We build power trays for telecom sites that run on 48 V or 60 V DC batteries, and lightning on the supply lines destroys their rectifiers.
We need a single-pole Type 1/2 surge arrester for 35 mm rail, whose worn part can be replaced on site.

1. Quantity is 40,000 a year. Works cost is at most 14 euros, and the replacement part at most 60 % of that.
2. It carries surges of 12.5 kA (10/350 µs) and 25 kA (8/20 µs) and holds the voltage below 450 V. It stays connected at up to 75 V DC and uses at most 0.1 W.
3. It clips on an EN 60715 TH35-7.5 rail fixed to the floor of a 2U tray. There is 87 mm from floor to lid, 130 mm from front to back and 18 mm per pole. Supply wires come from the rear.
4. Each pole takes a wire of 1.5 to 35 mm² and, at the same time, an M5 fork lug or bridge up to 2 mm thick, so that 70 A can pass on to the next unit. Installers tighten to 4 Nm with PZ2 or flat drivers.
5. The worn part is changed by hand from the front, with the lid on and the wires in place. A 25 g shock must not loosen it. One for another voltage, or one held upside down, must make no contact.
6. A worn arrester disconnects itself before it overheats. It shows this at the front and reports it through a floating changeover contact (230 V AC, 0.5 A) on an unpluggable connector. A missing replacement part is reported too.
7. A 160 A gG fuse sits ahead of it; the prospective short-circuit current is 20 kA.
8. It works from -35 to 70 °C. A 12 mm test finger reaches nothing live once it is wired (IP20).
9. The maker moulds plastics and presses metal strip, up to 2 mm thick. Units are assembled in jigs; there is no labour for adjusting each one.

# The design

**What the surge, the screwdriver and old age each demand**

- A 12.5 kA, 10/350 µs surge carries about 39 kJ/Ω, which sets the conductor sections.
- I size the terminals for 4.5 Nm, a little above the 4 Nm asked. On an M5 screw that gives about 4.5 / (0.2 × 0.005) = 4.5 kN.
- The replaceable part will weigh under 100 g, so 25 g pulls on it with at most 25 N.
- An aged arrester fails slowly, at a few amperes of direct current. The 160 A fuse never notices.

**Decisions**

1. **The plug pulls out forwards, parallel to the tray's floor.** The unit stands 82 mm above the tray floor, which leaves 5 mm under the lid. A plug pulled upwards, away from the rail, would need more than that for its 10 mm blades alone. So the plug slides out at the front and both wires enter at the rear.

2. **The terminals form two steps, one behind the other.** A clamp for 35 mm² is 14 mm wide, so two side by side need 28 mm and the pole has 18. The step tops are at 45.6 and 81.1 mm. The price is that the upper wire lies over the lower screw, so the lower terminal has to be wired first.

3. **Varistors, not a spark gap.** An arc burns at some 20 to 30 V, so a 60 V battery would keep feeding it after the surge. A varistor recovers by itself. I use two 34 mm squares in parallel, rated 100 V DC; a higher rating would let more voltage through. One square of the same area would have 48 mm sides. The unit's front would grow by 14 mm, from 78 to 92 mm, and the tray has 87.

4. **A soldered leaf disconnects, and a slider fills the gap.** A series fuse that survives 39,000 A²s would ignore the few amperes that overheat an old varistor. Instead, a phosphor bronze leaf is soldered to the varistors' outer electrode with tin-bismuth, which melts at 138 °C.
   - The leaf is 14 × 0.4 mm, or 5.6 mm². One surge warms it by 39,000 × 1.15e-7 / ((5.6e-6)² × 3.3e6) = 43 K.
   - When the solder melts, the leaf springs about 1 mm clear. Direct current has no zero crossing, so I don't trust 1 mm of air alone. Two springs of 2.8 N each drive a 1.2 mm plastic slider 10 mm under the leaf. They still push with 1.2 N each at the end.

5. **The same slider gives both signals.** Its pin swings a red flag into the plug's window. Its rod, which held back a plunger in the base, withdraws; the plunger moves and releases a microswitch. Pulling the plug does the same. An LED at 2 mA and 60 V would use 0.12 W, more than the whole allowance. The switch and connector stay in the base, which keeps the replacement plug cheap.
   - A 0.7 mm pane of clear polycarbonate closes the window from inside. Only a baffle stands between window and joint, and without the pane an arc or molten solder could spit out at the front. The pane adds a part to the plug's cost.

6. **One screw clamps wire and lug.** A second screw on each step would add about 11 mm twice, making 139 mm where 130 are allowed. Instead, the M5 screw pulls up a steel cage, with an opening of 10 × 8.4 mm, and squeezes the wire under a brass bar. Its head presses on a brass saddle standing on that bar, with room for a 2 mm lug between.
   - Strip is limited to 2 mm, so the cage's top is lapped double and tapped through 4 mm.
   - The screw is 16 mm long, and the open cage leaves 2.2 mm over the bar for its tip. So all 4 mm of thread hold, even with a full-size wire and a 2 mm lug; a 14 mm screw would then hold by only 2 mm. The price is 2 mm of height on each step.
   - A nylon apron under the cage closes the mouth as the cage rises. It leaves 0.8 mm, too little for a 1.4 mm wire.

7. **Brass bars.** A surge warms the narrowest 18 mm² by 39,000 × 6.2e-8 / ((18e-6)² × 3.2e6) = 2.3 K. Dearer copper would gain little here; it is the clamping force, under 4 in the check, that calls for an alloy stronger than brass.

8. **Forks, tongues and a key hold the right plug.** Sprung bronze forks grip two 7.5 × 1 mm blades, and two tongues of the cap click into the base's arms. A 12 mm key on the plug must enter a coded insert. The wrong plug, or an upturned one, stops 9.6 mm from home with its blades about 2 mm short of the forks.

9. **A fixed hook and a sprung latch hold the rail.** The recess is 35.4 mm. The latch's noses wedge the rail's lip at 18°, pushed by about 13 N. A screwdriver in the latch's eye frees it, from the wire end.

**Making 40,000 a year**

- Shell, cover, cap, frame and slider are moulded in flame-retardant PBT with 30 % glass. The shell has one open side, so that one core forms its rooms; slides form the socket and the latch guide.
- Plunger, coding insert, wire guards and indicator are moulded in flame-retardant nylon, the pane in clear polycarbonate.
- Bars, forks, leaf, electrodes, cages and latch are pressed from strip of 2 mm or less. Bend radii are at least one thickness, except in the thin latch, the cage and the plug's blades.
- Saddles are sawn from drawn brass channel, whose sharp inside corners leave room for the cage.
- Screws are cold-headed and thread-rolled; springs are coiled.
- Varistors, microswitch, header, connector and solder preforms are bought.

**Assembly, hot joints first**

1. Solder the varistors and three electrodes in one reflow, put the stack in the plug's frame and pot it in epoxy.
2. Fit the slider and springs, held back by two jig pins. Add the preform and the leaf, already welded to its blade; stake the blade and solder the joint. Nobody adjusts it.
3. Glue the pane into the cap. Add the indicator, snap on the cap and label it.
4. Build each terminal on its bar, screw it shut and lay it in the shell.
5. Add plunger, coding insert and signal board, then weld on the cover.
6. Fit latch spring and latch, and bend up the latch's stop tab.
7. Push in connector and plug, test, and label the base.

**Check against the brief**

1. Cost: not costed; the unit's 14 euros and the plug's 60 % both need working out before release. Shared terminal parts, a welded cover and a switch kept in the base serve it; the clamps' stronger alloys will add to it.
2. Surges and the 450 V limit: to be tested. At 70 °C the soldered joint has no safe margin. A 12.5 kA surge carries 6.25 As, which at about 200 V leaves some 1,250 J in the varistors and electrodes. They hold about 19 J/K, so they warm by 66 K to 136 °C, and the solder melts at 138 °C. The plug needs a solder that melts higher, or more mass to take up the heat, chosen by a sum that also counts the leaf's 43 K. Continuous voltage: met, rated 100 V DC. Loss: rated at 0.06 W, to be tested.
3. Size: met as modelled, at 82 mm high, 117 mm long and 17.6 mm wide over the labels; the height must be checked again once the saddles and the head room have grown as under 4. Rail: fits by its sizes; grip to be tested. The latch is awkward to reach from the rear of a full tray.
4. Wire sizes: met, though a loosely stranded 35 mm² wire can exceed the 8.4 mm opening and must be pressed oval. Lug: not shown; a 2 mm one has only 0.1 mm to spare under the raised head, so the tolerances must be added up and the head room raised to suit. Drivers: to be tested in the cross and slot. 70 A: designed for 80 A, heating to be tested. Torque: missed, with three weak spots. The bar's tongue, the saddle's web and the cage's floor can all bow at 4.5 kN. All three need stronger alloys, and the saddle a thicker web as well, chosen by working out the bending at that force, also in the cage's lapped top and at the peg holes in its floor. Bar and saddle must conduct no worse than brass, as copper-nickel-silicon does, and the cage must be hardened after bending, because its bends are too tight for hard strip. The unit takes 82 mm of the tray's 87, and what both saddles' webs and head rooms gain must fit in the 5 mm left. Friction alone keeps the screws tight.
5. Change by hand from the front: met, with about 15 mm for a finger under the plug. Shock and pulling force: to be tested; I estimate a holding force of 60 to 75 N against 25 N plus the plunger's 2 N. Upturned plug: met, its blades stop 2 mm short. Other voltages: only one code is drawn; the others must be laid out so that no key enters another voltage's insert, either way up.
6. Disconnection: to be tested. It can't be reset. Whether the pane withstands the arc has to be tested with it. Contact rating: met, 250 V AC and 1 A; its creepage distances to the supply are still to be worked out. Flag: met, it fills the window. Missing plug: met, but with the same alarm as a worn one.
7. Short circuit: designed for 25 kA behind the fuse; to be tested.
8. Temperature: to be tested. The springs load the solder all its life, with an estimated 0.5 MPa at its edge, so creep in the heat is the main risk. Finger: not shown. Every opening is under 12 mm in at least one direction, but the probe's tip tapers, and over a 2 mm lug the live screw head lies only 2.3 mm down its 7 mm hole. Work out the tip's reach, then confirm with the probe.
9. Strip: met, 2 mm at most. No adjusting: met.

**Open points**

The model that follows doesn't have these yet, and they hold up its release:
- clamp parts that stay straight
- head room for a 2 mm lug at the worst tolerances
- a soldered joint that safely stays solid through a surge at 70 °C

design.py (build123d, millimetres) builds the pieces and their assembly, and ends with product, the parts list, where each made piece names the folder of its shop programs. Part 1 of 2:

FILE: design.py
"""Single-pole plug-in surge arrester, Type 1/2, for 35 mm rail: a base with two screw terminals and a varistor plug."""
from math import atan, cos, degrees, pi, radians, sin, tan
from build123d import *

# Base. Pairs are (from, to); outlines are (x, z).
WIDTH, HEIGHT, LENGTH = 17.5, 81.1, 89.2
WALL, RIB, DRAFT, PLAY = 1.5, 1.2, 0.5, 0.15
SLOT_PLAY = 0.3                                       # at the shell's open face; the draft leaves PLAY at its far wall
HALF = WIDTH / 2
INNER = HALF - WALL
SEAT_Z, SEAM_X, SEAM_Z, ROOF_Z = 6.4, 58.2, 7.5, 75
FLOOR = (57.4, 59.5)                                  # wall behind the plug
PLUG_Z, PLUG_H, PLUG_PULL = 36, 45, 42
ARM_TOP, ARM_END, ARM_STEP, ARM_RIB = 65.6, 84.2, 63.3, 67.3
LIP_END, REBATE_Y, REBATE_Z = 78, 7.2, 20.4
LEAD_IN = 30                                          # chamfers on arms, lips and cap that gather the plug
PITS = [(52.9, 62.5), (39.1, 45.7), (39.1, 26.8), (22.2, 10.8)]
PEG_D, PEG_L, PEG_HOLE, SHEAR_D, SHEAR_L = 1.9, 4, 2, 2.3, 1.5   # weld studs: a pilot, and a shear joint at its root
RIDGE_W, RIDGE_H, SOLE_Z = 0.5, 0.35, 8.4             # energy directors, and the floor that carries the lowest

# Rail foot for EN 60715 TH35
RAIL = (30.3, 65.7)
RAIL_SLOT, RAIL_THROAT, RAIL_REACH, RAIL_LEAD, FOOT_END = 1.3, 1.1, 2.4, 0.5, 72.7
LATCH_T, LATCH_R, LATCH_Y, LATCH_H, LATCH_REACH, LATCH_STROKE = 0.8, 0.7, 8.6, 6.2, 2.6, 2.8
LATCH_X, LATCH_LIPS, LATCH_LIP_Y, LATCH_NOTCH_Z = (6.1, 29.5), [(6.1, 12.3), (21.6, 26.6)], 5.6, 4.6
EYE_X, EYE_Y, EYE_RIM, TAB_X, TAB_Y, TAB_H = 2.6, 4.2, 2.2, 9, 1.6, 3.3
LATCH_WALL_Y, LATCH_GRIP, RELIEF = 6, 1.9, 1
HOOK_Z, LATCH_BEND = SEAT_Z - RAIL_SLOT, LATCH_T + LATCH_R
NOSE_TIP, NOSE_WEDGE = (RAIL[0] + LATCH_REACH, 5.2), 18   # the noses wedge the rail's lip against the floor, about 0.8 short of the latch's stop
# The nose's ramp starts above the flange's bend
LATCH_NOSE = [(LATCH_X[1], LATCH_BEND), (NOSE_TIP[0], NOSE_TIP[1] - 0.4), NOSE_TIP, (NOSE_TIP[0] - (LATCH_H - NOSE_TIP[1]) / tan(radians(NOSE_WEDGE)), LATCH_H)]
TAB_FLAT = TAB_H - LATCH_BEND + radians(90) * (LATCH_R + LATCH_T / 2)
GUIDE_X, GUIDE_Z = (TAB_X, LATCH_X[1] - LATCH_T - LATCH_STROKE), (1.3, 5.2)

# Two-level terminals, each measured from its screw's axis on the top of its step: 35 mm2 in the cage, an M5 fork lug or bridge under the head
STEP_Z = 45.6
TERMINALS = [(12.5, STEP_Z), (32.5, HEIGHT)]
TIER = [(-10, -12.8), (-9, -11.4), (-9, -5.4), (-12.5, -2.7), (-12.5, -2), (-11.7, -1.3), (-10.9, -1.9), (-11.3, -2.4),
        (-10.8, -3.1), (-8.9, -1.7), (-7.1, -1.7), (-7.1, -1.2), (-6, -1.2), (-4.9, 0)]   # end face and marker groove
ACCESS_D, WINDOW_W, WINDOW_H, TERMINAL_PEG = 7, 7.6, 4.5, (7, -4.7)
HOOD_X = (TIER[-1][0], 4.5)                           # the cover forms the near half of the roof round the screw hole
SCREW_D, SCREW_PITCH, SCREW_L, HEAD_D, HEAD_H = 5, 0.8, 16, 9.5, 3.4   # M5
ROOF_T = 2.2                                          # keeps a fingertip off the live screw head
CROSS_L, CROSS_W, CROSS_DEPTH, CROSS_CORE = 5.2, 1.2, 2.6, (2.3, 3.8)   # for a PZ2 or PH2 bit (ISO 4757); the wings end square
DRIVER_SLOT = (1.2, 1.4)                              # for a 1.2 x 6.5 blade
LUG_GAP, SADDLE_L, SADDLE_T, SADDLE_HOLE = 2, 12, 1.6, 5.3
BAR_T, BAR_R, BAR_W, TONGUE_W = 2, 2, 14, 9
CAGE_T, CAGE_R, CAGE_L, CAGE_W, CAGE_OPEN, CAGE_LAP = 2, 1, 12, 14, 8.4, 0.05
GUARD_T, GUARD_FOOT, GUARD_W, GUARD_GAP, GUARD_PEGS, GUARD_PEG_D, GUARD_HEAD_D = 1.4, 1, 8, 0.8, (-3, 3), 2, 3
SADDLE_Z = -ROOF_T - 0.1 - HEAD_H - LUG_GAP
CAGE_STROKE = CAGE_OPEN - 0.1
CAGE_H, CAGE_NECK = CAGE_OPEN + BAR_T + LUG_GAP + 0.2, SADDLE_L - 2 * SADDLE_T - 0.6   # inside, with room for the screw's tip when there is no lug; its top runs between the saddle's legs
CAGE_Z = SADDLE_Z - SADDLE_T - 0.15 - CAGE_STROKE - CAGE_H - 3 * CAGE_T - CAGE_LAP
BAR_Z = CAGE_Z + CAGE_T + CAGE_OPEN + BAR_T / 2
SADDLE_H = SADDLE_Z - BAR_Z - BAR_T / 2
POCKET_X, POCKET_Z = CAGE_L / 2 + SLOT_PLAY, CAGE_Z - GUARD_FOOT - 0.1
GUARD_X = (-POCKET_X, GUARD_T - CAGE_L / 2 + SLOT_PLAY)   # its slot in the pocket's floor
MOUTH = [(-10.2, CAGE_Z + CAGE_T - 0.6), (-POCKET_X, CAGE_Z + CAGE_T), (-POCKET_X, BAR_Z - BAR_T / 2 + 0.1), (-10.2, BAR_Z + 0.5)]
LUG_SLOT = (SADDLE_Z - SLOT_PLAY, TIER[2][1] - 0.05)
PEGS = [(x + TERMINAL_PEG[0], z + TERMINAL_PEG[1]) for x, z in TERMINALS] + [(50.3, 16.5), (40.7, 45.7), *PITS[2:], (4.4, 8.9)]

# Sockets and coding
BLADE_Z, BLADE_T, BLADE_R, BLADE_Y, BLADE_L, BLADE_LEAD = 10, 1, 0.8, (-2, 5.5), 10, 1.5
LEG_X, LEG_END = 44.2, 3.6
FORK_T, FORK_R, FORK_W, FORK_H, FORK_GRIP, FORK_FLARE, FORK_SLIT = 0.8, 1.6, 8, 7.6, 9.4, 30, (0.8, 7.5)
KEY_Y, KEY_H, KEY_L = (0, 4), 2.4, 12                 # a wrong or upturned plug stops with its blades 2 short of the forks
INSERT_L, INSERT_CORNER = 10, 2

# Remote signal
BOARD_X, BOARD_W, BOARD_T, BOARD_Z = (43.5, 57.2), 14.2, 1.6, 64.3
POLE_PITCH, HEADER, CONNECTOR = 3.81, (9.2, 12.8, 7.25), (9.6, 12.2, 11.1)   # pluggable terminal 3.81, three-way
NOSE_L, NOSE_W, NOSE_Z, PIN, PIN_Z, CATCH_X = 6.5, 11.4, (0.9, 6.3), 0.8, 3.6, (-3.5, -1.5)   # its end in the header
POLES = [-POLE_PITCH, 0, POLE_PITCH]
SWITCH, SWITCH_X, BUTTON_R, BUTTON_OUT, BUTTON_STROKE = (5.8, 12.8, 6.5), 53.6, 0.9, 0.3, 1.4
PLUNGER_L, PLUNGER_W, PLUNGER_H, PLUNGER_Z, PLUNGER_STROKE = 5.4, 6.5, 5, 51, 3.4
CAM_FLAT, CAM_RAMP = 1.2, 35
SIGNAL_X = 47.4                                       # wall behind the plunger
PLUNGER_X = FLOOR[0] - PLUNGER_STROKE
BUTTON_Z = BOARD_Z - SWITCH[2] - BUTTON_OUT

# Plug, measured from the middle of its rear face
CAP_X, CAP_L, CAP_BULGE, CAP_WALL, CAP_ROOM_Z = 1, 57.1, 1, 1.2, 19
REBATE_END, SLOT_Z, SLOT_END = 24.7, (20.2, 21.5), 54.2
GRIP_X, GRIP_PITCH, GRIP_RIBS, DISH_R, DISH_DEPTH = 36.8, 2.5, 5, 90, 0.3
SIGHT_W, SIGHT_Z = 6.5, (15.4, 17.9)
PANE_X, PANE_T, PANE_RIM = 55.7, 0.7, 0.5             # glued in from inside, against a ledge all round the window
SNAP_X, SNAP_Y, SNAP_Z, SNAP_BARB = (10, 13), 4, (20, 21), 0.5
DETENT_X, DETENT_Y, DETENT_H, DETENT_CREST, DETENT_SWING = 14.1, (1.3, 6.8), 0.7, 0.3, 4   # bump on a tongue under each arm
DETENT_SEAT, DETENT_FLANKS = (SNAP_X[1] - 0.5, DETENT_X + 1), (45, 35)   # its notch in the arm; its slopes going in and coming out
VARISTOR, VARISTOR_T, VARISTOR_X, FILM = 34, 2, 28.8, 0.05   # FILM: the solder on each face
PLATE, PLATE_T, BRIDGE_W, BRIDGE_X, BRIDGE_LAP, TAIL_Z = 31, 0.4, 24, 49, 3, 1
PARTITION, FRAME_Y, FRAME_Z, REAR_X, POCKET_REAR = 1, 7, 18.3, 2, 10.3
TRAY_END, TRAY_WALL, BAFFLE_Z, POTTING_Y = 51.4, 0.9, 10.3, 6.9
JOINT_X, JOINT_L, JOINT_W, PAD_H, SOLDER_T = 31.5, 8, 13, 0.7, 0.3
LEAF_T, LEAF_R, LEAF_W, LEAF_ROOT, LEAF_HEEL, LEAF_RISE = 0.4, 1, 14, 11, 27.6, 0.7
LEAF_FREE, LEAF_LIFT = 3.5, 5                         # degrees that it springs by itself, and that it stands on the slider
STAKES, STAKE_D = [(5.8, -3), (5.8, 3)], 1.8
SLIDER_X, SLIDER_Y, SLIDER_Z, TRIP_STROKE = (13.5, 26.7), (-1.8, -0.6), 17, 10
COCKING, COCKING_D = [(22, -10), (22, 10)], 1.6       # the jig's pins hold the slider here until the joint is soldered
SPRING_SEAT, ROD_Y, ROD_Z, ROD_D = 16.5, -3.8, 16.3, 2.2
PIVOT, PIVOT_D, LEVER_L, LEVER_Y, FLAG_R, DRIVE_D = (43.5, 13.5), 2.4, 23, (-3.2, -2), 11.3, 2
DRIVE = (PIVOT[0] - TRIP_STROKE / 2, PIVOT[1] - LEVER_L)
SWING = 2 * degrees(atan(TRIP_STROKE / 2 / LEVER_L))
OUTER_Y = (PARTITION + PLATE_T) / 2
CENTRE_Y = OUTER_Y + VARISTOR_T + 2 * FILM + (PLATE_T + BLADE_T) / 2
BACK_Y = 2 * CENTRE_Y - OUTER_Y
VARISTOR_Y = (OUTER_Y + PLATE_T / 2 + FILM, CENTRE_Y + BLADE_T / 2 + FILM)
LEAF_Y = -CENTRE_Y + BLADE_T / 2                      # face that lies on the plug blade
PAD_Y = PARTITION / 2 - PAD_H
FOOT_Y = PAD_Y - SOLDER_T
BLADE_ROOT = (REAR_X + 0.1, POCKET_REAR - 0.2)
FRONT_R = (PLUG_H / 2) ** 2 / (2 * CAP_BULGE)

LABEL_T = 0.1
BASE_LABEL, PLUG_LABEL, FRONT_LABEL = (26, 13.4), (20.7, 31.6), (15.4, 30.7)

# Coil springs: wire, outside diameter, active coils, free length, fitted length
LATCH_SPRING = (0.6, 3.6, 19, 23.5, LATCH_X[1] - LATCH_T - GUIDE_X[0] - WALL)
PLUNGER_SPRING = (0.3, 3, 10, 11, PLUNGER_X - RIB - SIGNAL_X)
TRIP_SPRING = (0.35, 3.6, 24, 32, SPRING_SEAT - REAR_X)
LATCH_SPRING_Z, PLUNGER_SPRING_Z = 3.1, PLUNGER_Z + PLUNGER_H / 2


def side(y):
    """Sketch plane in x and z; a positive amount extrudes toward -y."""
    return Plane.XZ.offset(-y)


def rect(u0, u1, v0, v1, mode=Mode.ADD):
    return Polygon((u0, v0), (u1, v0), (u1, v1), (u0, v1), mode=mode) if (u1 - u0) * (v1 - v0) > 0 else rect(u1, u0, v0, v1, mode)


def block(x, y, z, mode=Mode.ADD):
    with Locations((sum(x) / 2, sum(y) / 2, sum(z) / 2)):
        return Box(abs(x[1] - x[0]), abs(y[1] - y[0]), abs(z[1] - z[0]), mode=mode)


def extrude_drafted(part, amount, angle=DRAFT, both=False, mode=Mode.ADD):
    """Extrudes the part's pending sketch with draft: it narrows away from the sketch."""
    plane = part.pending_face_planes[0]
    neutral = Plane(plane.origin, z_dir=plane.z_dir * amount)
    solids = [prism.draft(prism.faces().sort_by(Axis(neutral.origin, neutral.z_dir))[1:-1], neutral, angle)
              for prism in extrude(amount=amount, mode=Mode.PRIVATE).solids()]
    add(solids + [solid.mirror(neutral) for solid in solids if both], mode=mode)


def both(size):
    return -size, size


def lead_in(x, v, way, depth):
    """What a chamfer takes off the corner (x, v) of a piece that lies toward way = (+-1, +-1) of it."""
    run = depth / tan(radians(LEAD_IN))
    corners = [(-1, -1), (run + 1 / tan(radians(LEAD_IN)), -1), (0, depth), (-1, depth)]
    return Polygon(*[(x + way[0] * a, v + way[1] * b) for a, b in corners[::way[0] * way[1]]])


def strip(points, t, r):
    """Section of a bent strip from the corners of its middle line."""
    with BuildSketch() as section:
        with BuildLine():
            FilletPolyline(*points, radius=r + t / 2)
        trace(line_width=t)
    return section.sketch


def base_outline():
    tiers = [[(x + dx, z + dz) for dx, dz in TIER] for x, z in TERMINALS]
    with BuildSketch() as outline:
        Polygon((tiers[0][0][0], SEAT_Z), *tiers[0], (tiers[1][0][0], STEP_Z), *tiers[1], (44.6, HEIGHT), (46.4, ROOF_Z), (FLOOR[0], ROOF_Z),
                (SEAM_X, ARM_TOP), (ARM_END, ARM_TOP), (ARM_END, ARM_STEP), (LENGTH, ARM_STEP), (LENGTH, PLUG_Z), (ARM_END, PLUG_Z),
                (ARM_END, SEAT_Z), (FOOT_END, SEAT_Z), (FOOT_END, 0), (RAIL[1] - RAIL_REACH, 0), (RAIL[1] - RAIL_REACH, HOOK_Z - 0.1 - RAIL_LEAD),
                (RAIL[1] - RAIL_REACH + RAIL_LEAD, HOOK_Z - 0.1), (RAIL[1], SEAT_Z - RAIL_THROAT), (RAIL[1], SEAT_Z))
        fillet(outline.vertices().sort_by_distance((ARM_END, SEAT_Z))[0], 3)
        fillet(outline.vertices().group_by(Axis.Y)[0], 0.6)
    return outline.sketch


def shell_rim():
    """Where the shell, not the cover, forms the near face."""
    with BuildSketch() as rim:
        Polygon((-1, -1), (LENGTH + 1, -1), (LENGTH + 1, ARM_TOP + 1), (SEAM_X, ARM_TOP + 1), (SEAM_X, SEAM_Z), (-1, SEAM_Z))
        with Locations(*TERMINALS):
            Polygon((-13, -5.4), (-9, -5.4), (-9, -2.9), (-6, -2.9), (-4.9, -1.8), (-4.9, 1), (-13, 1))
        rect(TERMINALS[0][0] + HOOD_X[1], 23.3, STEP_Z - 1.3, STEP_Z + 0.3)
    return rim.sketch


def shell_rooms():
    """Rooms between the walls and ribs of the shell."""
    wall_x = [x + POCKET_X + RIB for x, _ in TERMINALS]
    tray, slot = HEIGHT + POCKET_Z - RIB, BAR_T / 2 + SLOT_PLAY
    leg, shelf = (LEG_X - slot, LEG_X + slot), PLUNGER_Z - PLAY
    bar_z = [z + BAR_Z for _, z in TERMINALS]
    ceiling = bar_z[1] + 3.4                              # top of the rib between the upper bar and the signal circuit
    board_x, board_z = BOARD_X[0] - 0.4, (BOARD_Z - 0.4, BOARD_Z + BOARD_T + PLAY)
    with BuildSketch() as rooms:
        Polygon((wall_x[0], SOLE_Z), (FLOOR[0], SOLE_Z), (FLOOR[0], ARM_TOP + 0.1), (SEAM_X + 0.5, ARM_TOP + 0.1),
                (SEAM_X + 0.5, ROOF_Z - 1.3), (45.4, ROOF_Z - 1.3), (43.6, HEIGHT - RIB), (wall_x[1], HEIGHT - RIB), (wall_x[1], tray), (wall_x[0], tray))
        with Locations(*TERMINALS):   # pocket for cage and saddle, cores before it, head room, lug slot, wire mouth, slot for the bar
            rect(*both(POCKET_X), POCKET_Z, SADDLE_Z + SLOT_PLAY)
            Polygon((-8.5, -13.3), (-7.6, -12), (-7.6, LUG_SLOT[0] - RIB), (0, LUG_SLOT[0] - RIB), (0, BAR_Z + WALL), (-8.5, BAR_Z + WALL))
            rect(-7.6, 0, SADDLE_Z, -3.8)
            rect(*both(HEAD_D / 2 + SLOT_PLAY), SADDLE_Z, -ROOF_T)
            rect(TIER[2][0] - 0.2, 0, *LUG_SLOT)
            Polygon(*MOUTH)
            rect(POCKET_X, POCKET_X + RIB, BAR_Z - slot, BAR_Z + slot)
        with Locations(TERMINALS[1]):
            rect(*GUARD_X, POCKET_Z - RIB, POCKET_Z)
        box_x = FLOOR[0] - INSERT_L - 2 * SLOT_PLAY
        for rib in [(wall_x[0], box_x, PLUG_Z - RIB / 2, PLUG_Z + RIB / 2),                  # barrier between the poles
                    (leg[0] - RIB, leg[0], bar_z[0] + 3.5, bar_z[1] - 4),                    # behind the bars' legs
                    (box_x - RIB, box_x, PLUG_Z - LEG_END, PLUG_Z + LEG_END),                # box for the coding insert
                    *[(leg[1], FLOOR[0], PLUG_Z + s * LEG_END, PLUG_Z + s * (LEG_END + RIB)) for s in (-1, 1)],
                    (38.5, 38.5 + RIB, SEAT_Z, bar_z[0] - slot),                             # under and over the lower bar
                    (38.5, 38.5 + RIB, bar_z[0] + slot, PLUG_Z),
                    (PEGS[2][0] - RIB / 2, PEGS[2][0] + RIB / 2, SEAT_Z, PEGS[2][1]),
                    (SIGNAL_X - RIB, FLOOR[0], shelf - RIB, shelf),                          # walls round the signal circuit
                    (SIGNAL_X - RIB, SIGNAL_X, shelf, ceiling),
                    (wall_x[1], SIGNAL_X, ceiling - RIB, ceiling),
                    (board_x - RIB, board_x, ceiling, board_z[1]),                           # slot and ledge for the board
                    (board_x - RIB, BOARD_X[0] + 2.5, board_z[0] - RIB, board_z[0]),
                    (board_x - RIB, BOARD_X[0] + 2.5, board_z[1], board_z[1] + RIB),
                    (FLOOR[0] - 0.7, FLOOR[0], BOARD_Z - 2, board_z[0]),
                    (SWITCH_X - 2, SWITCH_X, board_z[1] + HEADER[2], ROOF_Z),                # holds the header down over the switch
                    (wall_x[1], leg[0], PEGS[3][1] - 2, PEGS[3][1] + 2),                     # bosses for the cover's studs
                    (PEGS[4][0] - 2, leg[0], PEGS[4][1] - 2, PEGS[4][1] + 2),
                    (wall_x[0], PEGS[5][0] + 2, SEAT_Z, PEGS[5][1] + 2),
                    *[(x - 0.5, x + 2, z - 2.5, z + 4) for x, z in PEGS[:2]]]:
            rect(*rib, mode=Mode.SUBTRACT)
        with Locations(PEGS[2]):
            Circle(PEG_HOLE / 2 + RIB, mode=Mode.SUBTRACT)
        short = [end for edge in rooms.edges() if edge.length < 1.5 for end in edge.vertices()]
        fillet([v for v in rooms.vertices() if wall_x[0] - 1 < v.X < box_x - 1 and v.Y < PLUG_Z and v not in short], 0.4)
    return rooms.sketch


def mouth_cheeks(s, z):
    """Funnel cheeks on the near (s = -1) or far wall, which steer the wire past the cage's side."""
    funnel = [(TIER[1][0], s * INNER), (-POCKET_X - 0.6, s * (CAGE_W / 2 - CAGE_T)), (-POCKET_X, s * (CAGE_W / 2 - CAGE_T)), (-POCKET_X, s * INNER)]
    with BuildPart() as cheeks:
        for x, step in TERMINALS:
            with BuildSketch(Plane((x, 0, step + z[0]))):
                Polygon(*funnel[::s])
            extrude(amount=z[1] - z[0])
    return cheeks.part


def socket_room(end=LENGTH):
    """The room between the arms, with a lead-in and a notch at the tip of each."""
    with BuildPart() as room:
        with BuildSketch(Plane.YZ.offset(FLOOR[1])):
            with Locations((0, PLUG_Z)):
                Rectangle(WIDTH + 4, PLUG_H + 0.2)
        extrude_drafted(room, end - FLOOR[1], angle=-DRAFT)
        with BuildSketch(Plane.YZ.offset(FLOOR[0] - PLAY)):   # funnels for blades, key and signal rod
            with Locations((0, PLUG_Z - BLADE_Z), (0, PLUG_Z + BLADE_Z)):
                Rectangle(2 * BLADE_Y[1] + 1, BLADE_T + 0.8)
            with Locations((0, PLUG_Z)):
                Rectangle(2 * KEY_Y[1] + 1, KEY_H + 1)
            with Locations((ROD_Y, PLUG_Z + ROD_Z)):
                Circle(ROD_D / 2 + 0.3)
        extrude_drafted(room, FLOOR[1] - FLOOR[0] + PLAY, angle=-15)
        block((LENGTH - 2, end), both(1), (PLUG_Z, ARM_STEP))
        block((ARM_END - 1.5, end), both(1), (PLUG_Z - PLUG_H / 2 - 1.2, PLUG_Z))
        with BuildSketch(Plane.XZ):
            for x, s in [(LENGTH, 1), (ARM_END, -1)]:
                lead_in(x, PLUG_Z + s * (PLUG_H / 2 + 0.3), (-1, s), 0.7)
                rect(x, max(end, x + 1), PLUG_Z, PLUG_Z + s * (PLUG_H / 2 + 1))
        extrude(amount=HALF + 2, both=True)
    return room.part


def guide_room():
    """The latch spring's channel, the cores beside it, and the slot for the lower wire guard."""
    with BuildPart() as room:
        with BuildSketch(Plane.XY.offset(GUIDE_Z[0])):
            rect(GUIDE_X[0] + WALL, GUIDE_X[1] + 1, *both(LATCH_SPRING[1] / 2 + 0.2))
        extrude_drafted(room, GUIDE_Z[1] - GUIDE_Z[0] - 0.2)
        for s in (-1, 1):
            for y, z in [(INNER - RIB, GUIDE_Z[1] - WALL), (LATCH_LIP_Y - RIB, SEAT_Z + 0.4)]:
                block((GUIDE_X[0] + WALL, GUIDE_X[1] - WALL), (s * 3.2, s * y), (GUIDE_Z[0], z))
        block([TERMINALS[0][0] + x for x in GUARD_X], both(GUARD_W / 2 + 0.4), (GUIDE_Z[0], STEP_Z + POCKET_Z + PLAY))
    return room.part


def make_base_shell():
    top = PLUG_Z + PLUG_H / 2 + 1.6
    with BuildPart() as shell:
        with BuildSketch(side(-INNER)):
            add(base_outline())
        extrude_drafted(shell, -(INNER + HALF))
        with BuildSketch(side(-INNER)):
            add(base_outline())
            add(shell_rim(), mode=Mode.INTERSECT)
        extrude(amount=WALL)
        with BuildSketch(side(-INNER)):
            add(shell_rooms())
        extrude_drafted(shell, -2 * INNER, mode=Mode.SUBTRACT)
        with BuildSketch(side(-INNER)):
            with Locations(*PEGS):
                Circle(PEG_HOLE / 2)
        extrude_drafted(shell, -2 * INNER, mode=Mode.SUBTRACT)
        for z, y in [(PLUNGER_SPRING_Z, ROD_Y + PLUNGER_W / 2 + PLAY), (PLUNGER_Z + PLUNGER_H + 0.2 + RIB / 2, ROD_Y + 1.6)]:   # plunger guides
            with BuildSketch(side(INNER)):
                rect(SIGNAL_X - 0.5, FLOOR[0] + 0.5, z - RIB / 2, z + RIB / 2)
            extrude_drafted(shell, INNER - y)
        with BuildSketch(Plane.YZ.offset(FLOOR[0] + 0.5)):    # fills the coding insert's cut corner
            Polygon((INNER, PLUG_Z + LEG_END), (INNER - INSERT_CORNER, PLUG_Z + LEG_END), (INNER, PLUG_Z + LEG_END - INSERT_CORNER))
        extrude(amount=-INSERT_L - 1.5)
        add(mouth_cheeks(1, (MOUTH[0][1], MOUTH[3][1])))
        with BuildSketch(side(-INNER)):                       # notches for the cover's hoods
            with Locations(*TERMINALS):
                rect(*HOOD_X, -ROOF_T - 1, 1)
        extrude_drafted(shell, -INNER, mode=Mode.SUBTRACT)
        with Locations(*[(x, 0, z) for x, z in TERMINALS]):
            Cylinder(ACCESS_D / 2, 2 * (ROOF_T + PLAY), mode=Mode.SUBTRACT)
        add(socket_room(), mode=Mode.SUBTRACT)
        with BuildSketch(Plane.YZ.offset(FLOOR[1])):          # a guide lip along each edge of the plug
            for sy in (-1, 1):
                for sz in (-1, 1):
                    rect(sy * (REBATE_Y + PLAY), sy * (HALF - 0.2), PLUG_Z + sz * (REBATE_Z + PLAY), PLUG_Z + sz * (PLUG_H / 2 + 0.7))
        extrude_drafted(shell, LIP_END - FLOOR[1])
        fillet([e for e in shell.edges().filter_by(Axis.Y) if abs(e.center().X - LIP_END) < 0.01 and abs(e.center().Z - PLUG_Z) < REBATE_Z + 1], 1)
        with BuildSketch(Plane.XY.offset(PLUG_Z)):
            for s in (-1, 1):
                lead_in(LIP_END, s * (REBATE_Y + 0.3), (-1, s), 0.4)
        extrude(amount=PLUG_H / 2 + 0.2, both=True, mode=Mode.SUBTRACT)
        # Arms and hook, cored from both sides
        with BuildSketch(mode=Mode.PRIVATE) as cores:
            for z in [(top, ARM_TOP - RIB), (SEAT_Z + RIB, 2 * PLUG_Z - top)]:
                rect(FLOOR[1] + 0.2, ARM_RIB - RIB / 2, *z)
                rect(ARM_RIB + RIB / 2, ARM_END - RIB, *z)
            fillet(cores.vertices().filter_by(lambda v: v.Y < PLUG_Z).group_by(Axis.X)[-1], 1.8)
            Polygon((RAIL[1] - 1, 1.1), (FOOT_END - 1.1, 1.1), (FOOT_END - 1.1, SEAT_Z), (RAIL[1] + 1.1, SEAT_Z), (RAIL[1] + 1.1, 4), (RAIL[1] - 1, 3.2))
        for s in (-1, 1):
            with BuildSketch(side(s * HALF)):
                add(cores.sketch)
            extrude_drafted(shell, s * (HALF - WALL / 2), mode=Mode.SUBTRACT)
            with BuildSketch(side(s * HALF)):
                rect(ARM_END - 2 * RIB, LENGTH - RIB, top, ARM_STEP - 1.1)
            extrude_drafted(shell, s * (HALF - 2.2), mode=Mode.SUBTRACT)
        with BuildPart(mode=Mode.SUBTRACT) as notches:        # notches for the plug's detents
            with BuildSketch(side(WALL / 2)):
                for s in (-1, 1):
                    rect(FLOOR[1] + DETENT_SEAT[0], FLOOR[1] + DETENT_SEAT[1], PLUG_Z + s * PLUG_H / 2, PLUG_Z + s * (top - PLUG_Z + 0.5))
            extrude_drafted(notches, -HALF, angle=-DRAFT)
            add(socket_room(), mode=Mode.SUBTRACT)
        # T guide for the rail latch, with the spring's channel
        with BuildSketch(side(-INNER)):
            rect(*GUIDE_X, *GUIDE_Z)
        extrude_drafted(shell, -2 * INNER)
        with BuildSketch(side(-LATCH_LIP_Y + 0.2)):
            Polygon((GUIDE_X[0] + 0.2, GUIDE_Z[1] - 1), (GUIDE_X[1] - 1, GUIDE_Z[1] - 1), (GUIDE_X[1] + 0.5, GUIDE_Z[1]), (RAIL[0], GUIDE_Z[1]),
                    (RAIL[0], SEAT_Z + 0.5), (GUIDE_X[0] + 0.2, SEAT_Z + 0.5))
        extrude_drafted(shell, -2 * (LATCH_LIP_Y - 0.2))
        add(guide_room(), mode=Mode.SUBTRACT)
    return shell.part


def weld_lines():
    """Middles of the walls and ribs that the cover is welded to, as (x, x, z, z)."""
    wall = POCKET_X + RIB / 2
    return [(10, FLOOR[0] - 1, SOLE_Z - 0.5, SOLE_Z - 0.5), (FLOOR[0] + 0.35, FLOOR[0] + 0.35, SOLE_Z, BOARD_Z), (23, LEG_X, PLUG_Z, PLUG_Z),
            (47, FLOOR[0] - 1, ROOF_Z - 0.65, ROOF_Z - 0.65),
            *[(x + dx, x + dx, z + low, z + high) for x, z in TERMINALS
              for dx, low, high in [(wall, BAR_Z + 2, SADDLE_Z), (wall, CAGE_Z + 5, BAR_Z - 2), (-8.8, BAR_Z + 1, -14)]]]


def make_side_cover():
    """As moulded: its shear joints and energy directors melt into the shell."""
    with BuildPart() as cover:
        with BuildSketch(side(-INNER)):
            add(base_outline())
            add(offset(shell_rim(), 0.1, kind=Kind.INTERSECTION, mode=Mode.PRIVATE), mode=Mode.SUBTRACT)
            x, z = TERMINALS[1]
            rect(x - 11, x - 9.1, STEP_Z, z + MOUTH[2][1], Mode.SUBTRACT)
            with Locations(*TERMINALS):
                rect(*both(WINDOW_W / 2), -RIB - WINDOW_H, -RIB, Mode.SUBTRACT)
        extrude(amount=WALL)
        with BuildSketch(side(-INNER)):                       # hoods
            with Locations(*TERMINALS):
                rect(HOOD_X[0] + 0.1, HOOD_X[1] - 0.1, -ROOF_T, 0)
        extrude_drafted(cover, 0.1 - INNER)
        with Locations(*[(x, 0, z) for x, z in TERMINALS]):
            Cylinder(ACCESS_D / 2, 2 * (ROOF_T + PLAY), mode=Mode.SUBTRACT)
        for d, length in [(PEG_D, PEG_L), (SHEAR_D, SHEAR_L)]:
            with BuildSketch(side(-INNER)):
                with Locations(*PEGS):
                    Circle(d / 2)
            extrude_drafted(cover, -length)
        with BuildSketch(side(-INNER)):
            for x0, x1, z0, z1 in weld_lines():
                rect(x0 - RIDGE_W / 2, x1 + RIDGE_W / 2, z0 - RIDGE_W / 2, z1 + RIDGE_W / 2)
        extrude_drafted(cover, -RIDGE_H, angle=30)
        add(mouth_cheeks(-1, (MOUTH[1][1] + PLAY, MOUTH[2][1] - PLAY)))
        with BuildSketch(side(-HALF)):
            with Locations(*PITS, *PEGS[:3]):
                Circle(0.8)
        extrude_drafted(cover, -0.6, angle=30, mode=Mode.SUBTRACT)
    return cover.part


def make_terminal_screw(slotted=True):
    with BuildPart() as screw:
        with BuildSketch(Plane.XZ) as half:
            Polygon((0, -SCREW_L), (SCREW_D / 2, -SCREW_L), (SCREW_D / 2, 0), (HEAD_D / 2, 0), (HEAD_D / 2, HEAD_H),
                    (CROSS_CORE[1] / 2, HEAD_H), (CROSS_CORE[0] / 2, HEAD_H - CROSS_DEPTH), (0, HEAD_H - CROSS_DEPTH))
            chamfer(half.vertices().group_by(Axis.X)[-1], 0.2)
        revolve(axis=Axis.Z)
        with BuildSketch(Plane.XY.offset(HEAD_H)):
            Rectangle(CROSS_L, CROSS_W)
            Rectangle(CROSS_W, CROSS_L)
        extrude(amount=-CROSS_DEPTH, mode=Mode.SUBTRACT)
        if slotted:
            block(both(HEAD_D), both(DRIVER_SLOT[0] / 2), (HEAD_H - DRIVER_SLOT[1], HEAD_H), Mode.SUBTRACT)
    return screw.part


def cage_line():
    y, z = (CAGE_W - CAGE_T) / 2, CAGE_H + 1.5 * CAGE_T
    end = CAGE_W / 2 - CAGE_T - CAGE_R - 0.1
    return [(end, z), (-y, z), (-y, CAGE_T / 2), (y, CAGE_T / 2), (y, z + CAGE_T + CAGE_LAP), (-y, z + CAGE_T + CAGE_LAP)]


def guard_pegs():
    """The wire guard's pegs, staked flush into countersinks of the cage's floor."""
    sink = (GUARD_HEAD_D - GUARD_PEG_D) / 2
    with BuildPart() as pegs:
        with Locations(*[(x, 0, 0) for x in GUARD_PEGS]):
            Cylinder(GUARD_PEG_D / 2, CAGE_T, align=(Align.CENTER, Align.CENTER, Align.MIN))
            with Locations((0, 0, CAGE_T - sink / 2)):
                Cone(GUARD_PEG_D / 2, GUARD_HEAD_D / 2, sink)
    return pegs.part


def make_clamp_cage():
    with BuildPart() as cage:
        with BuildSketch(Plane.YZ):
            add(strip(cage_line(), CAGE_T, CAGE_R))
        extrude(amount=CAGE_L / 2, both=True)
        for s in (-1, 1):
            block((s * CAGE_NECK / 2, s * CAGE_L), both(CAGE_W), (CAGE_T + CAGE_OPEN, 2 * CAGE_H), Mode.SUBTRACT)
        with BuildSketch(Plane.XY.offset(CAGE_H)):
            Circle(SCREW_D / 2)
        extrude(amount=4 * CAGE_T, mode=Mode.SUBTRACT)
        add(guard_pegs(), mode=Mode.SUBTRACT)
    return cage.part


def make_wire_guard(staked=True):
    """An apron under the cage, which shuts the mouth as the cage rises."""
    with BuildPart() as guard:
        block(both(CAGE_L / 2), both(GUARD_W / 2), (-GUARD_FOOT, 0))
        with BuildSketch():
            rect(-CAGE_L / 2, GUARD_T - CAGE_L / 2, *both(GUARD_W / 2))
        extrude_drafted(guard, CAGE_T + GUARD_GAP - CAGE_STROKE)
        if staked:
            add(guard_pegs())
        else:
            r = GUARD_PEG_D / 2 - 0.05
            with BuildSketch():
                with Locations(*[(x, 0) for x in GUARD_PEGS]):
                    Circle(r)
            extrude(amount=guard_pegs().volume / len(GUARD_PEGS) / (pi * r ** 2))
    return guard.part


def make_saddle():
    """Stands on the bar astride the cage's top, and takes the screw's head or the fork lug under it."""
    with BuildPart() as saddle:
        with BuildSketch(Plane.XZ):
            rect(*both(SADDLE_L / 2), -SADDLE_H, 0)
            rect(*both(SADDLE_L / 2 - SADDLE_T), -SADDLE_H, -SADDLE_T, Mode.SUBTRACT)
        extrude(amount=TONGUE_W / 2, both=True)
        Hole(SADDLE_HOLE / 2)
    return saddle.part


def bar_line(tier):
    x, z = TERMINALS[tier]
    return [(-CAGE_L / 2, 0), (LEG_X - x, 0), (LEG_X - x, PLUG_Z + (LEG_END if tier else -LEG_END) - z - BAR_Z)]


def make_bar(tier):
    with BuildPart() as bar:
        with BuildSketch(Plane.XZ):
            add(strip(bar_line(tier), BAR_T, BAR_R))
        extrude(amount=BAR_W / 2, both=True)
        for s in (-1, 1):
            block((-CAGE_L, POCKET_X), (s * TONGUE_W / 2, s * BAR_W), both(BAR_T), Mode.SUBTRACT)
    return bar.part


def make_lower_bar():
    return make_bar(0)


def make_upper_bar():
    return make_bar(1)


def fork_line():
    """The jaws lean in to the blade and flare out again; their round noses bear on it."""
    back, r = (FORK_H - FORK_T) / 2, FORK_R + FORK_T / 2
    lean, flare = atan((back - BLADE_T / 2) / FORK_GRIP), radians(FORK_FLARE)
    for _ in range(4):
        nose = (BLADE_T + FORK_T) / 2 + r * (1 - cos((flare - lean) / 2) / cos((flare + lean) / 2))
        lean = atan((back - nose) / FORK_GRIP)
    jaw = [(FORK_T / 2, back), (FORK_T / 2 + FORK_GRIP, nose), (FORK_T / 2 + FORK_GRIP + 2 * cos(flare), nose + 2 * sin(flare))]
    return [(x, -z) for x, z in reversed(jaw)] + jaw


def make_socket_fork():
    with BuildPart() as fork:
        with BuildSketch(Plane.XZ):
            add(strip(fork_line(), FORK_T, FORK_R))
        extrude(amount=FORK_W / 2, both=True)
        tip = fork_line()[0][0]                               # a slit makes two fingers of each jaw
        block((tip - FORK_SLIT[1], tip + 1), both(FORK_SLIT[0] / 2), both(FORK_H), Mode.SUBTRACT)
    return fork.part


def latch_line():
    y, z = LATCH_Y - LATCH_T / 2, LATCH_H - LATCH_T / 2
    return [(-LATCH_LIP_Y, z), (-y, z), (-y, LATCH_T / 2), (y, LATCH_T / 2), (y, z), (LATCH_LIP_Y, z)]


def latch_wall_line():
    x, z = LATCH_X[1] - LATCH_T / 2, HOOK_Z - LATCH_T / 2
    return [(x - 3, LATCH_T / 2), (x, LATCH_T / 2), (x, z), (RAIL[0] + LATCH_GRIP, z)]


def make_rail_latch(tab_set=True):
    t, root = LATCH_T, TAB_X + LATCH_R
    with BuildPart() as latch:
        with BuildSketch(Plane.YZ.offset(LATCH_X[0])):
            add(strip(latch_line(), t, LATCH_R))
        extrude(amount=LATCH_X[1] - LATCH_X[0])
        for x in [(LATCH_LIPS[0][1], LATCH_LIPS[1][0]), (LATCH_LIPS[1][1], LATCH_X[1])]:
            block(x, both(WIDTH), (LATCH_NOTCH_Z, LATCH_H), Mode.SUBTRACT)
        with BuildSketch(side(LATCH_Y), side(t - LATCH_Y)):   # noses with their lead-in
            Polygon(*LATCH_NOSE, (LATCH_LIPS[1][1] + RELIEF, LATCH_H), (LATCH_LIPS[1][1] + RELIEF, LATCH_BEND))
        extrude(amount=t)
        block((EYE_X, LATCH_X[0]), both(EYE_Y), (0, t))       # eye for the screwdriver
        block((EYE_X + EYE_RIM, root + RELIEF / 2), both(TAB_Y + RELIEF), (0, t), Mode.SUBTRACT)
        block((LATCH_X[1] - LATCH_BEND - RELIEF / 2, LATCH_X[1]), both(LATCH_WALL_Y + RELIEF), (0, t), Mode.SUBTRACT)
        with BuildSketch(Plane.XZ):                           # the spring's wall, turned over to grip the rail between the noses
            add(strip(latch_wall_line(), t, LATCH_R))
        extrude(amount=LATCH_WALL_Y, both=True)
        with BuildSketch(Plane.XZ):                           # stop tab, bent up after fitting
            if tab_set:
                add(strip([(root + 1, t / 2), (TAB_X - t / 2, t / 2), (TAB_X - t / 2, TAB_H)], t, LATCH_R))
            else:
                rect(root - TAB_FLAT, root + 1, 0, t)
        extrude(amount=TAB_Y, both=True)
    return latch.part


def make_spring(wire, outer, coils, free, fitted):
    with BuildPart() as spring:
        with BuildSketch():
            Circle(outer / 2)
            Circle(outer / 2 - wire, mode=Mode.SUBTRACT)
        extrude(amount=fitted)
    return spring.part


def make_latch_spring():
    return make_spring(*LATCH_SPRING)


def make_plunger_spring():
    return make_spring(*PLUNGER_SPRING)


def make_trip_spring():
    return make_spring(*TRIP_SPRING)


def make_plunger():
    cam = BUTTON_Z - PLUNGER_SPRING_Z
    with BuildPart() as plunger:
        with BuildSketch(Plane.YZ):
            Rectangle(PLUNGER_W, PLUNGER_H)
        extrude_drafted(plunger, -PLUNGER_L)
        with BuildSketch(Plane.XZ):
            Polygon((0, 2), (0, cam), (-CAM_FLAT, cam), (-CAM_FLAT - (cam - 2) / tan(radians(CAM_RAMP)), 2))
        extrude(amount=RIB, both=True)
        with BuildSketch(Plane.YZ.offset(-PLUNGER_L)):
            Circle(PLUNGER_SPRING[1] / 2 + PLAY)
        extrude_drafted(plunger, PLUNGER_L - RIB, mode=Mode.SUBTRACT)
    return plunger.part


def make_coding_insert():
    """Its cut corner lets it into the shell one way only."""
    y, z = INNER - PLAY, LEG_END - SLOT_PLAY
    with BuildPart() as insert:
        with BuildSketch(Plane.YZ) as outside:
            Polygon((-y, -z), (y, -z), (y, z - INSERT_CORNER), (y - INSERT_CORNER, z), (-y, z))
        extrude_drafted(insert, -INSERT_L)
        with BuildSketch(Plane.YZ.offset(-INSERT_L)):
            offset(outside.sketch_local, -RIB, kind=Kind.INTERSECTION)
        extrude_drafted(insert, INSERT_L - RIB, mode=Mode.SUBTRACT)
        block((-RIB, 0), (KEY_Y[0] - 0.4, KEY_Y[1] + 0.4), both(KEY_H / 2 + 0.4), Mode.SUBTRACT)
    return insert.part


def make_signal_board():
    with BuildPart() as board:
        block((0, BOARD_X[1] - BOARD_X[0]), both(BOARD_W / 2), (0, BOARD_T))
    return board.part


def make_microswitch():
    with BuildPart() as switch:
        Box(*SWITCH, align=(Align.CENTER, Align.CENTER, Align.MAX))
        block(both(BUTTON_R + 0.05), (ROD_Y - RIB - 0.05, ROD_Y + RIB + 0.05), (-SWITCH[2], 3 - SWITCH[2]), Mode.SUBTRACT)
    return switch.part


def make_switch_button():
    with BuildPart() as button:
        with BuildSketch(Plane.XZ):
            with Locations((0, BUTTON_R)):
                Circle(BUTTON_R)
            rect(*both(BUTTON_R), BUTTON_R, 3 + BUTTON_OUT)
        extrude(amount=RIB, both=True)
    return button.part


def make_signal_header():
    with BuildPart() as header:
        Box(*HEADER, align=(Align.MAX, Align.CENTER, Align.MIN))
        block((-NOSE_L, 0), both(NOSE_W / 2), NOSE_Z, Mode.SUBTRACT)
        block(CATCH_X, both(RIB + 0.1), (PIN_Z, HEADER[2]), Mode.SUBTRACT)
        for y in POLES:
            block((-NOSE_L, -1), (y - PIN / 2, y + PIN / 2), (PIN_Z - PIN / 2, PIN_Z + PIN / 2))
    return header.part


def make_signal_connector():
    length, width, height = CONNECTOR
    with BuildPart() as connector:
        with BuildSketch(Plane.XZ):
            Polygon((0, 0), (length, 0), (length, 7), (length - 1, height), (1.9, height), (1.7, 9.7), (0.6, 8.5), (0.6, 7.2), (0, 7.2))
        extrude(amount=width / 2, both=True)
        block((-NOSE_L, 0), both(NOSE_W / 2), NOSE_Z)
        with BuildSketch(Plane.XZ):                           # catch
            Polygon((CATCH_X[0], NOSE_Z[1]), (CATCH_X[1], NOSE_Z[1]), (CATCH_X[1], NOSE_Z[1] + 0.4))
        extrude(amount=RIB, both=True)
        for y in POLES:
            block((-NOSE_L, 0), (y - PIN / 2, y + PIN / 2), (PIN_Z - PIN / 2, PIN_Z + PIN / 2), Mode.SUBTRACT)
            with BuildSketch(Plane.YZ.offset(length)):        # wire entry
                with Locations((y, PIN_Z)):
                    Rectangle(3.1, 5.4)
            extrude_drafted(connector, -5, angle=5, mode=Mode.SUBTRACT)
            with Locations((4.8, y, height)):                 # well of the M2 screw, its slot, and a test pit
                Hole(1.45, 2.5)
            block((3.6, 6), (y - 0.2, y + 0.2), (height - 3.1, height), Mode.SUBTRACT)
            block((7.2, 7.9), (y - 0.7, y + 0.7), (height - 0.8, height), Mode.SUBTRACT)
    return connector.part


def cap_room():
    """The inside of the cap."""
    with BuildPart() as room:
        with BuildSketch(Plane.YZ.offset(CAP_X)):
            Rectangle(WIDTH - 2 * CAP_WALL, 2 * CAP_ROOM_Z)
        extrude_drafted(room, CAP_L)
        with BuildSketch(Plane.XZ):
            with Locations((CAP_L - FRONT_R, 0)):
                Circle(FRONT_R - WALL)
        extrude(amount=HALF, both=True, mode=Mode.INTERSECT)
        with BuildSketch(Plane.YZ.offset(CAP_X)):
            Rectangle(2 * (REBATE_Y - CAP_WALL), 2 * (SNAP_Z[1] + 0.2))
        extrude_drafted(room, REBATE_END - CAP_X - CAP_WALL)
        block((CAP_L - 4, CAP_L), both(SIGHT_W / 2), SIGHT_Z)
        block((CAP_L - 4, PANE_X), both(SIGHT_W / 2 + PANE_RIM), (SIGHT_Z[0] - PANE_RIM, SIGHT_Z[1] + PANE_RIM))   # rebate for the pane
    return room.part


def make_plug_cap():
    top = PLUG_H / 2
    with BuildPart() as cap:
        with BuildSketch(Plane.XZ) as outline:
            with Locations((CAP_L - FRONT_R, 0)):
                Circle(FRONT_R)
            rect(CAP_X, CAP_L + 1, *both(top), Mode.INTERSECT)
            fillet(outline.vertices().filter_by(lambda v: v.X > CAP_L / 2 and abs(v.Y) > top - 1), 2)
        extrude_drafted(cap, HALF, both=True)
        fillet([edge for face in cap.faces().filter_by(Plane.XZ) for edge in face.edges() if edge.center().X > CAP_X + 1], 0.4)
        with BuildSketch(Plane.XZ):                           # grips: ribs in a shallow dish
            with Locations(*[(GRIP_X, z) for z in both(top - DISH_DEPTH + DISH_R)]):
                Circle(DISH_R)
        extrude_drafted(cap, HALF, both=True, angle=-DRAFT, mode=Mode.SUBTRACT)
        with BuildSketch(Plane.XZ):
            with Locations((GRIP_X, 0)), GridLocations(GRIP_PITCH, 2 * (top - DISH_DEPTH), GRIP_RIBS, 2):
                Circle(0.6)
        extrude_drafted(cap, HALF - 0.6, both=True)
        with BuildSketch(Plane.XZ):                           # slots under the grips, and windows for the frame's barbs
            rect(REBATE_END + 5.2, SLOT_END, *SLOT_Z)
            rect(REBATE_END + 1.4, SLOT_END, -SLOT_Z[1], -SLOT_Z[0])
            for s in (-1, 1):
                rect(*SNAP_X, s * SNAP_Z[1], s * (top + 1))
        extrude_drafted(cap, HALF, both=True, angle=-DRAFT, mode=Mode.SUBTRACT)
        for sy in (-1, 1):
            for sz in (-1, 1):
                block((0, REBATE_END), (sy * REBATE_Y, sy * HALF), (sz * REBATE_Z, sz * top), Mode.SUBTRACT)
            block((REBATE_END + 1.4, REBATE_END + 3.6), (sy * (HALF - 3), sy * HALF), (REBATE_Z, top), Mode.SUBTRACT)
            with BuildSketch(side(sy * REBATE_Y)):            # slots that free the detents' tongues
                for s in (-1, 1):
                    rect(SNAP_X[1] - 1, REBATE_END, s * REBATE_Z, s * (SLOT_Z[1] + 0.05))
            extrude_drafted(cap, sy * REBATE_Y, mode=Mode.SUBTRACT)
        with BuildSketch(side(DETENT_Y[0])):                  # detent bumps
            lead, hold = ((DETENT_H + 0.3) / tan(radians(angle)) for angle in DETENT_FLANKS)
            for s in (-1, 1):
                Polygon(*[(x, s * z) for x, z in [(DETENT_X + DETENT_CREST + hold, top - 0.3), (DETENT_X + DETENT_CREST, top + DETENT_H),
                                                  (DETENT_X, top + DETENT_H), (DETENT_X - lead, top - 0.3)][::s]])
        extrude_drafted(cap, DETENT_Y[0] - DETENT_Y[1])
        with BuildSketch(Plane.XZ):                           # lead-in round the rear rim
            for s in (-1, 1):
                lead_in(CAP_X, s * top, (1, -s), 0.4)
        extrude(amount=HALF, both=True, mode=Mode.SUBTRACT)
        with BuildSketch(Plane.XY.offset(REBATE_Z), Plane.XY.offset(-top)):
            for s in (-1, 1):
                lead_in(CAP_X, s * REBATE_Y, (1, -s), 0.6)
        extrude(amount=top - REBATE_Z, mode=Mode.SUBTRACT)
        add(cap_room(), mode=Mode.SUBTRACT)
    return cap.part


def make_window_pane():
    """Closes the cap's window, so that nothing spits out when the joint opens."""
    rim = PANE_RIM - 0.05
    with BuildPart() as pane:
        block((PANE_X - PANE_T, PANE_X), both(SIGHT_W / 2 + rim), (SIGHT_Z[0] - rim, SIGHT_Z[1] + rim))
    return pane.part


def tray():
    """The room in the frame in which the varistors are potted."""
    with BuildPart() as room:
        with BuildSketch(side(PARTITION / 2)):
            rect(POCKET_REAR + TRAY_WALL, TRAY_END, *both(FRAME_Z - TRAY_WALL - 0.1))
        extrude_drafted(room, PARTITION / 2 - FRAME_Y, angle=-DRAFT)
    return room.part


def make_plug_frame(staked=True):
    face, end = PARTITION / 2, TRAY_END + TRAY_WALL
    with BuildPart() as frame:
        with BuildSketch(Plane.XZ):                           # partition, with the opening for the thermal joint
            rect(REAR_X - 0.5, end, *both(FRAME_Z))
            with Locations((JOINT_X, 0)):
                Rectangle(JOINT_L + 2.2, JOINT_W + 2.2, mode=Mode.SUBTRACT)
            with Locations(*COCKING):
                Circle(COCKING_D / 2, mode=Mode.SUBTRACT)
        extrude(amount=face, both=True)
        with BuildSketch(Plane.XZ):                           # rear wall and its flange
            rect(0, CAP_X, *both(REBATE_Z))
            rect(CAP_X, REAR_X, *both(CAP_ROOM_Z - 0.1))
        extrude_drafted(frame, HALF - CAP_WALL - 0.1, both=True)
        with BuildSketch(Plane.XZ):                           # snap arms
            for s in (-1, 1):
                Polygon(*[(x, s * z) for x, z in [(0, SNAP_Z[0]), (SNAP_X[1] - 0.5, SNAP_Z[0]), (SNAP_X[1] - 0.5, SNAP_Z[1] - 0.1), (SNAP_X[0] + 0.8, SNAP_Z[1] + 0.1 + SNAP_BARB),
                                                  (SNAP_X[0] + 0.1, SNAP_Z[1] + 0.1 + SNAP_BARB), (SNAP_X[0] + 0.1, SNAP_Z[1]), (0, SNAP_Z[1])][::s]])
        extrude_drafted(frame, SNAP_Y, both=True)
        with BuildSketch(side(face)):                         # varistor tray, and a barrier beside the plug blade
            rect(POCKET_REAR, end, *both(FRAME_Z))
            rect(REAR_X - 0.5, POCKET_REAR, BLADE_Z - 2 - RIB, BLADE_Z - 2)
        extrude_drafted(frame, face - FRAME_Y)
        add(tray(), mode=Mode.SUBTRACT)
        with BuildSketch(side(CENTRE_Y - BLADE_T / 2 - 0.1)):   # notch for the centre electrode's tail
            rect(POCKET_REAR - 0.1, POCKET_REAR + 2, 1.7 - BLADE_Z, TAIL_Z + 0.3)
        extrude_drafted(frame, -FRAME_Y, angle=-DRAFT, mode=Mode.SUBTRACT)
        with BuildSketch(side(-face)):                        # barrier beside the centre electrode's blade; baffle between joint and window
            rect(REAR_X - 0.5, POCKET_REAR + 2, 1.5 - BLADE_Z, 1.5 + RIB - BLADE_Z)
            rect(TRAY_END, end, -FRAME_Z, BAFFLE_Z)
        extrude_drafted(frame, FRAME_Y - face)
        with BuildSketch(side(-face)):                        # slider track
            for s in (-1, 1):
                rect(SLIDER_X[0], end, s * (SLIDER_Z + 0.2), s * FRAME_Z)
            rect(TRAY_END, end, *both(FRAME_Z))
        extrude(amount=-SLIDER_Y[0] - face - 0.2)
        with BuildSketch(side(-face)):                        # its stops, and the indicator's pivot
            rect(SLIDER_X[0] - RIB, SLIDER_X[0], *both(LEAF_W / 2))
            rect(SLIDER_X[1] + TRIP_STROKE, SLIDER_X[1] + TRIP_STROKE + RIB, *both(LEAF_W / 2))
            with Locations(PIVOT):
                Circle(PIVOT_D / 2 + 1)
        extrude(amount=-SLIDER_Y[0] - face)
        with BuildSketch(side(SLIDER_Y[0])):
            with Locations(PIVOT):
                Circle(PIVOT_D / 2)
        extrude_drafted(frame, FRAME_Y + SLIDER_Y[0])
        with BuildSketch(side(-face)):                        # seat and stakes for leaf and plug blade
            rect(POCKET_REAR - RIB, POCKET_REAR, *both(LEAF_W / 2))
            with Locations(*STAKES):
                Circle(STAKE_D / 2 + 0.7)
        extrude(amount=-LEAF_Y - LEAF_T - face)
        head_d, head_h, grip = 3, 0.7, LEAF_T + BLADE_T
        with BuildSketch(side(LEAF_Y + LEAF_T)):
            with Locations(*STAKES):
                Circle(STAKE_D / 2)
        extrude(amount=grip + (0 if staked else head_h * (head_d / STAKE_D) ** 2))
        if staked:
            with BuildSketch(side(LEAF_Y - BLADE_T)):
                with Locations(*STAKES):
                    Circle(head_d / 2)
            extrude(amount=head_h)
        for s in (-1, 1):                                     # slots for the blades
            with BuildSketch(side(s * (BLADE_Y[1] + 0.1))):
                rect(-1, POCKET_REAR - 0.1, s * (BLADE_Z - 0.6), s * (BLADE_Z + 0.6))
            extrude_drafted(frame, s * WIDTH, angle=-DRAFT, mode=Mode.SUBTRACT)
        with BuildSketch(side(ROD_Y + ROD_D / 2 + PLAY)):     # notch for the signal rod
            rect(-1, REAR_X + 0.1, ROD_Z - ROD_D / 2 - 0.1, ROD_Z + ROD_D / 2 + 0.1)
        extrude_drafted(frame, HALF, angle=-DRAFT, mode=Mode.SUBTRACT)
        with BuildSketch(side(KEY_Y[0])) as key:              # coding key
            rect(-KEY_L, 0.5, *both(KEY_H / 2))
            chamfer(key.vertices().group_by(Axis.X)[0], 0.4)
        extrude_drafted(frame, KEY_Y[0] - KEY_Y[1])
    return frame.part


def make_varistor():
    with BuildPart() as varistor:
        with BuildSketch(Plane.XZ):
            RectangleRounded(VARISTOR, VARISTOR, 1)
        extrude(amount=-VARISTOR_T)
    return varistor.part


def plate_line(back):
    """The two outer plates are laid on face to face; their flanges lap, whatever the stack's thickness."""
    s, x = (-1, BRIDGE_X + PLATE_T + FILM) if back else (1, BRIDGE_X)
    y = BACK_Y if back else OUTER_Y
    return [(VARISTOR_X - PLATE / 2, y), (x, y), (x, CENTRE_Y + s * BRIDGE_LAP / 2)]


def plate(back):
    with BuildPart() as electrode:
        with BuildSketch():
            add(strip(plate_line(back), PLATE_T, BLADE_R))
        extrude(amount=PLATE / 2, both=True)
        for s in (-1, 1):
            block((VARISTOR_X + PLATE / 2, TRAY_END), both(HALF), (s * BRIDGE_W / 2, s * PLATE), Mode.SUBTRACT)
    return electrode.part


def make_back_electrode():
    return plate(True)

def make_outer_electrode():
    with BuildPart() as electrode:
        add(plate(False))
        for y, mode in [(0, Mode.ADD), (PLATE_T, Mode.SUBTRACT)]:   # embossed pad for the thermal joint
            with BuildSketch(side(PARTITION / 2 + y)):
                with Locations((JOINT_X, 0)):
                    RectangleRounded(JOINT_L + 2 * PAD_H, JOINT_W + 2 * PAD_H, 1 + PAD_H)
            extrude_drafted(electrode, PAD_H, angle=45, mode=mode)
    return electrode.part


def make_potting():
    """Resin that seals the varistors' edges and fixes the stack in the frame; a pad of the jig shuts the tail's notch."""
    with BuildPart() as potting:
        add(tray())
        block((0, CAP_L), (POTTING_Y, HALF), both(PLUG_H), Mode.SUBTRACT)
        block([VARISTOR_X + x for x in both(PLATE / 2)], (0, BACK_Y), both(PLATE / 2), Mode.SUBTRACT)
        block((BRIDGE_X, BRIDGE_X + PLATE_T), [CENTRE_Y + y for y in both(BRIDGE_LAP / 2)], both(BRIDGE_W / 2), Mode.SUBTRACT)
        add([plate(False), plate(True), make_centre_electrode(), *[Pos(VARISTOR_X, y, 0) * make_varistor() for y in VARISTOR_Y]], mode=Mode.SUBTRACT)
    return potting.part


def blade_line(s, start):
    """(y, z) of a plate that turns into the upper (s = 1) or lower blade."""
    return [(-s * CENTRE_Y, start), (-s * CENTRE_Y, s * BLADE_Z), (s * BLADE_Y[1], s * BLADE_Z)]
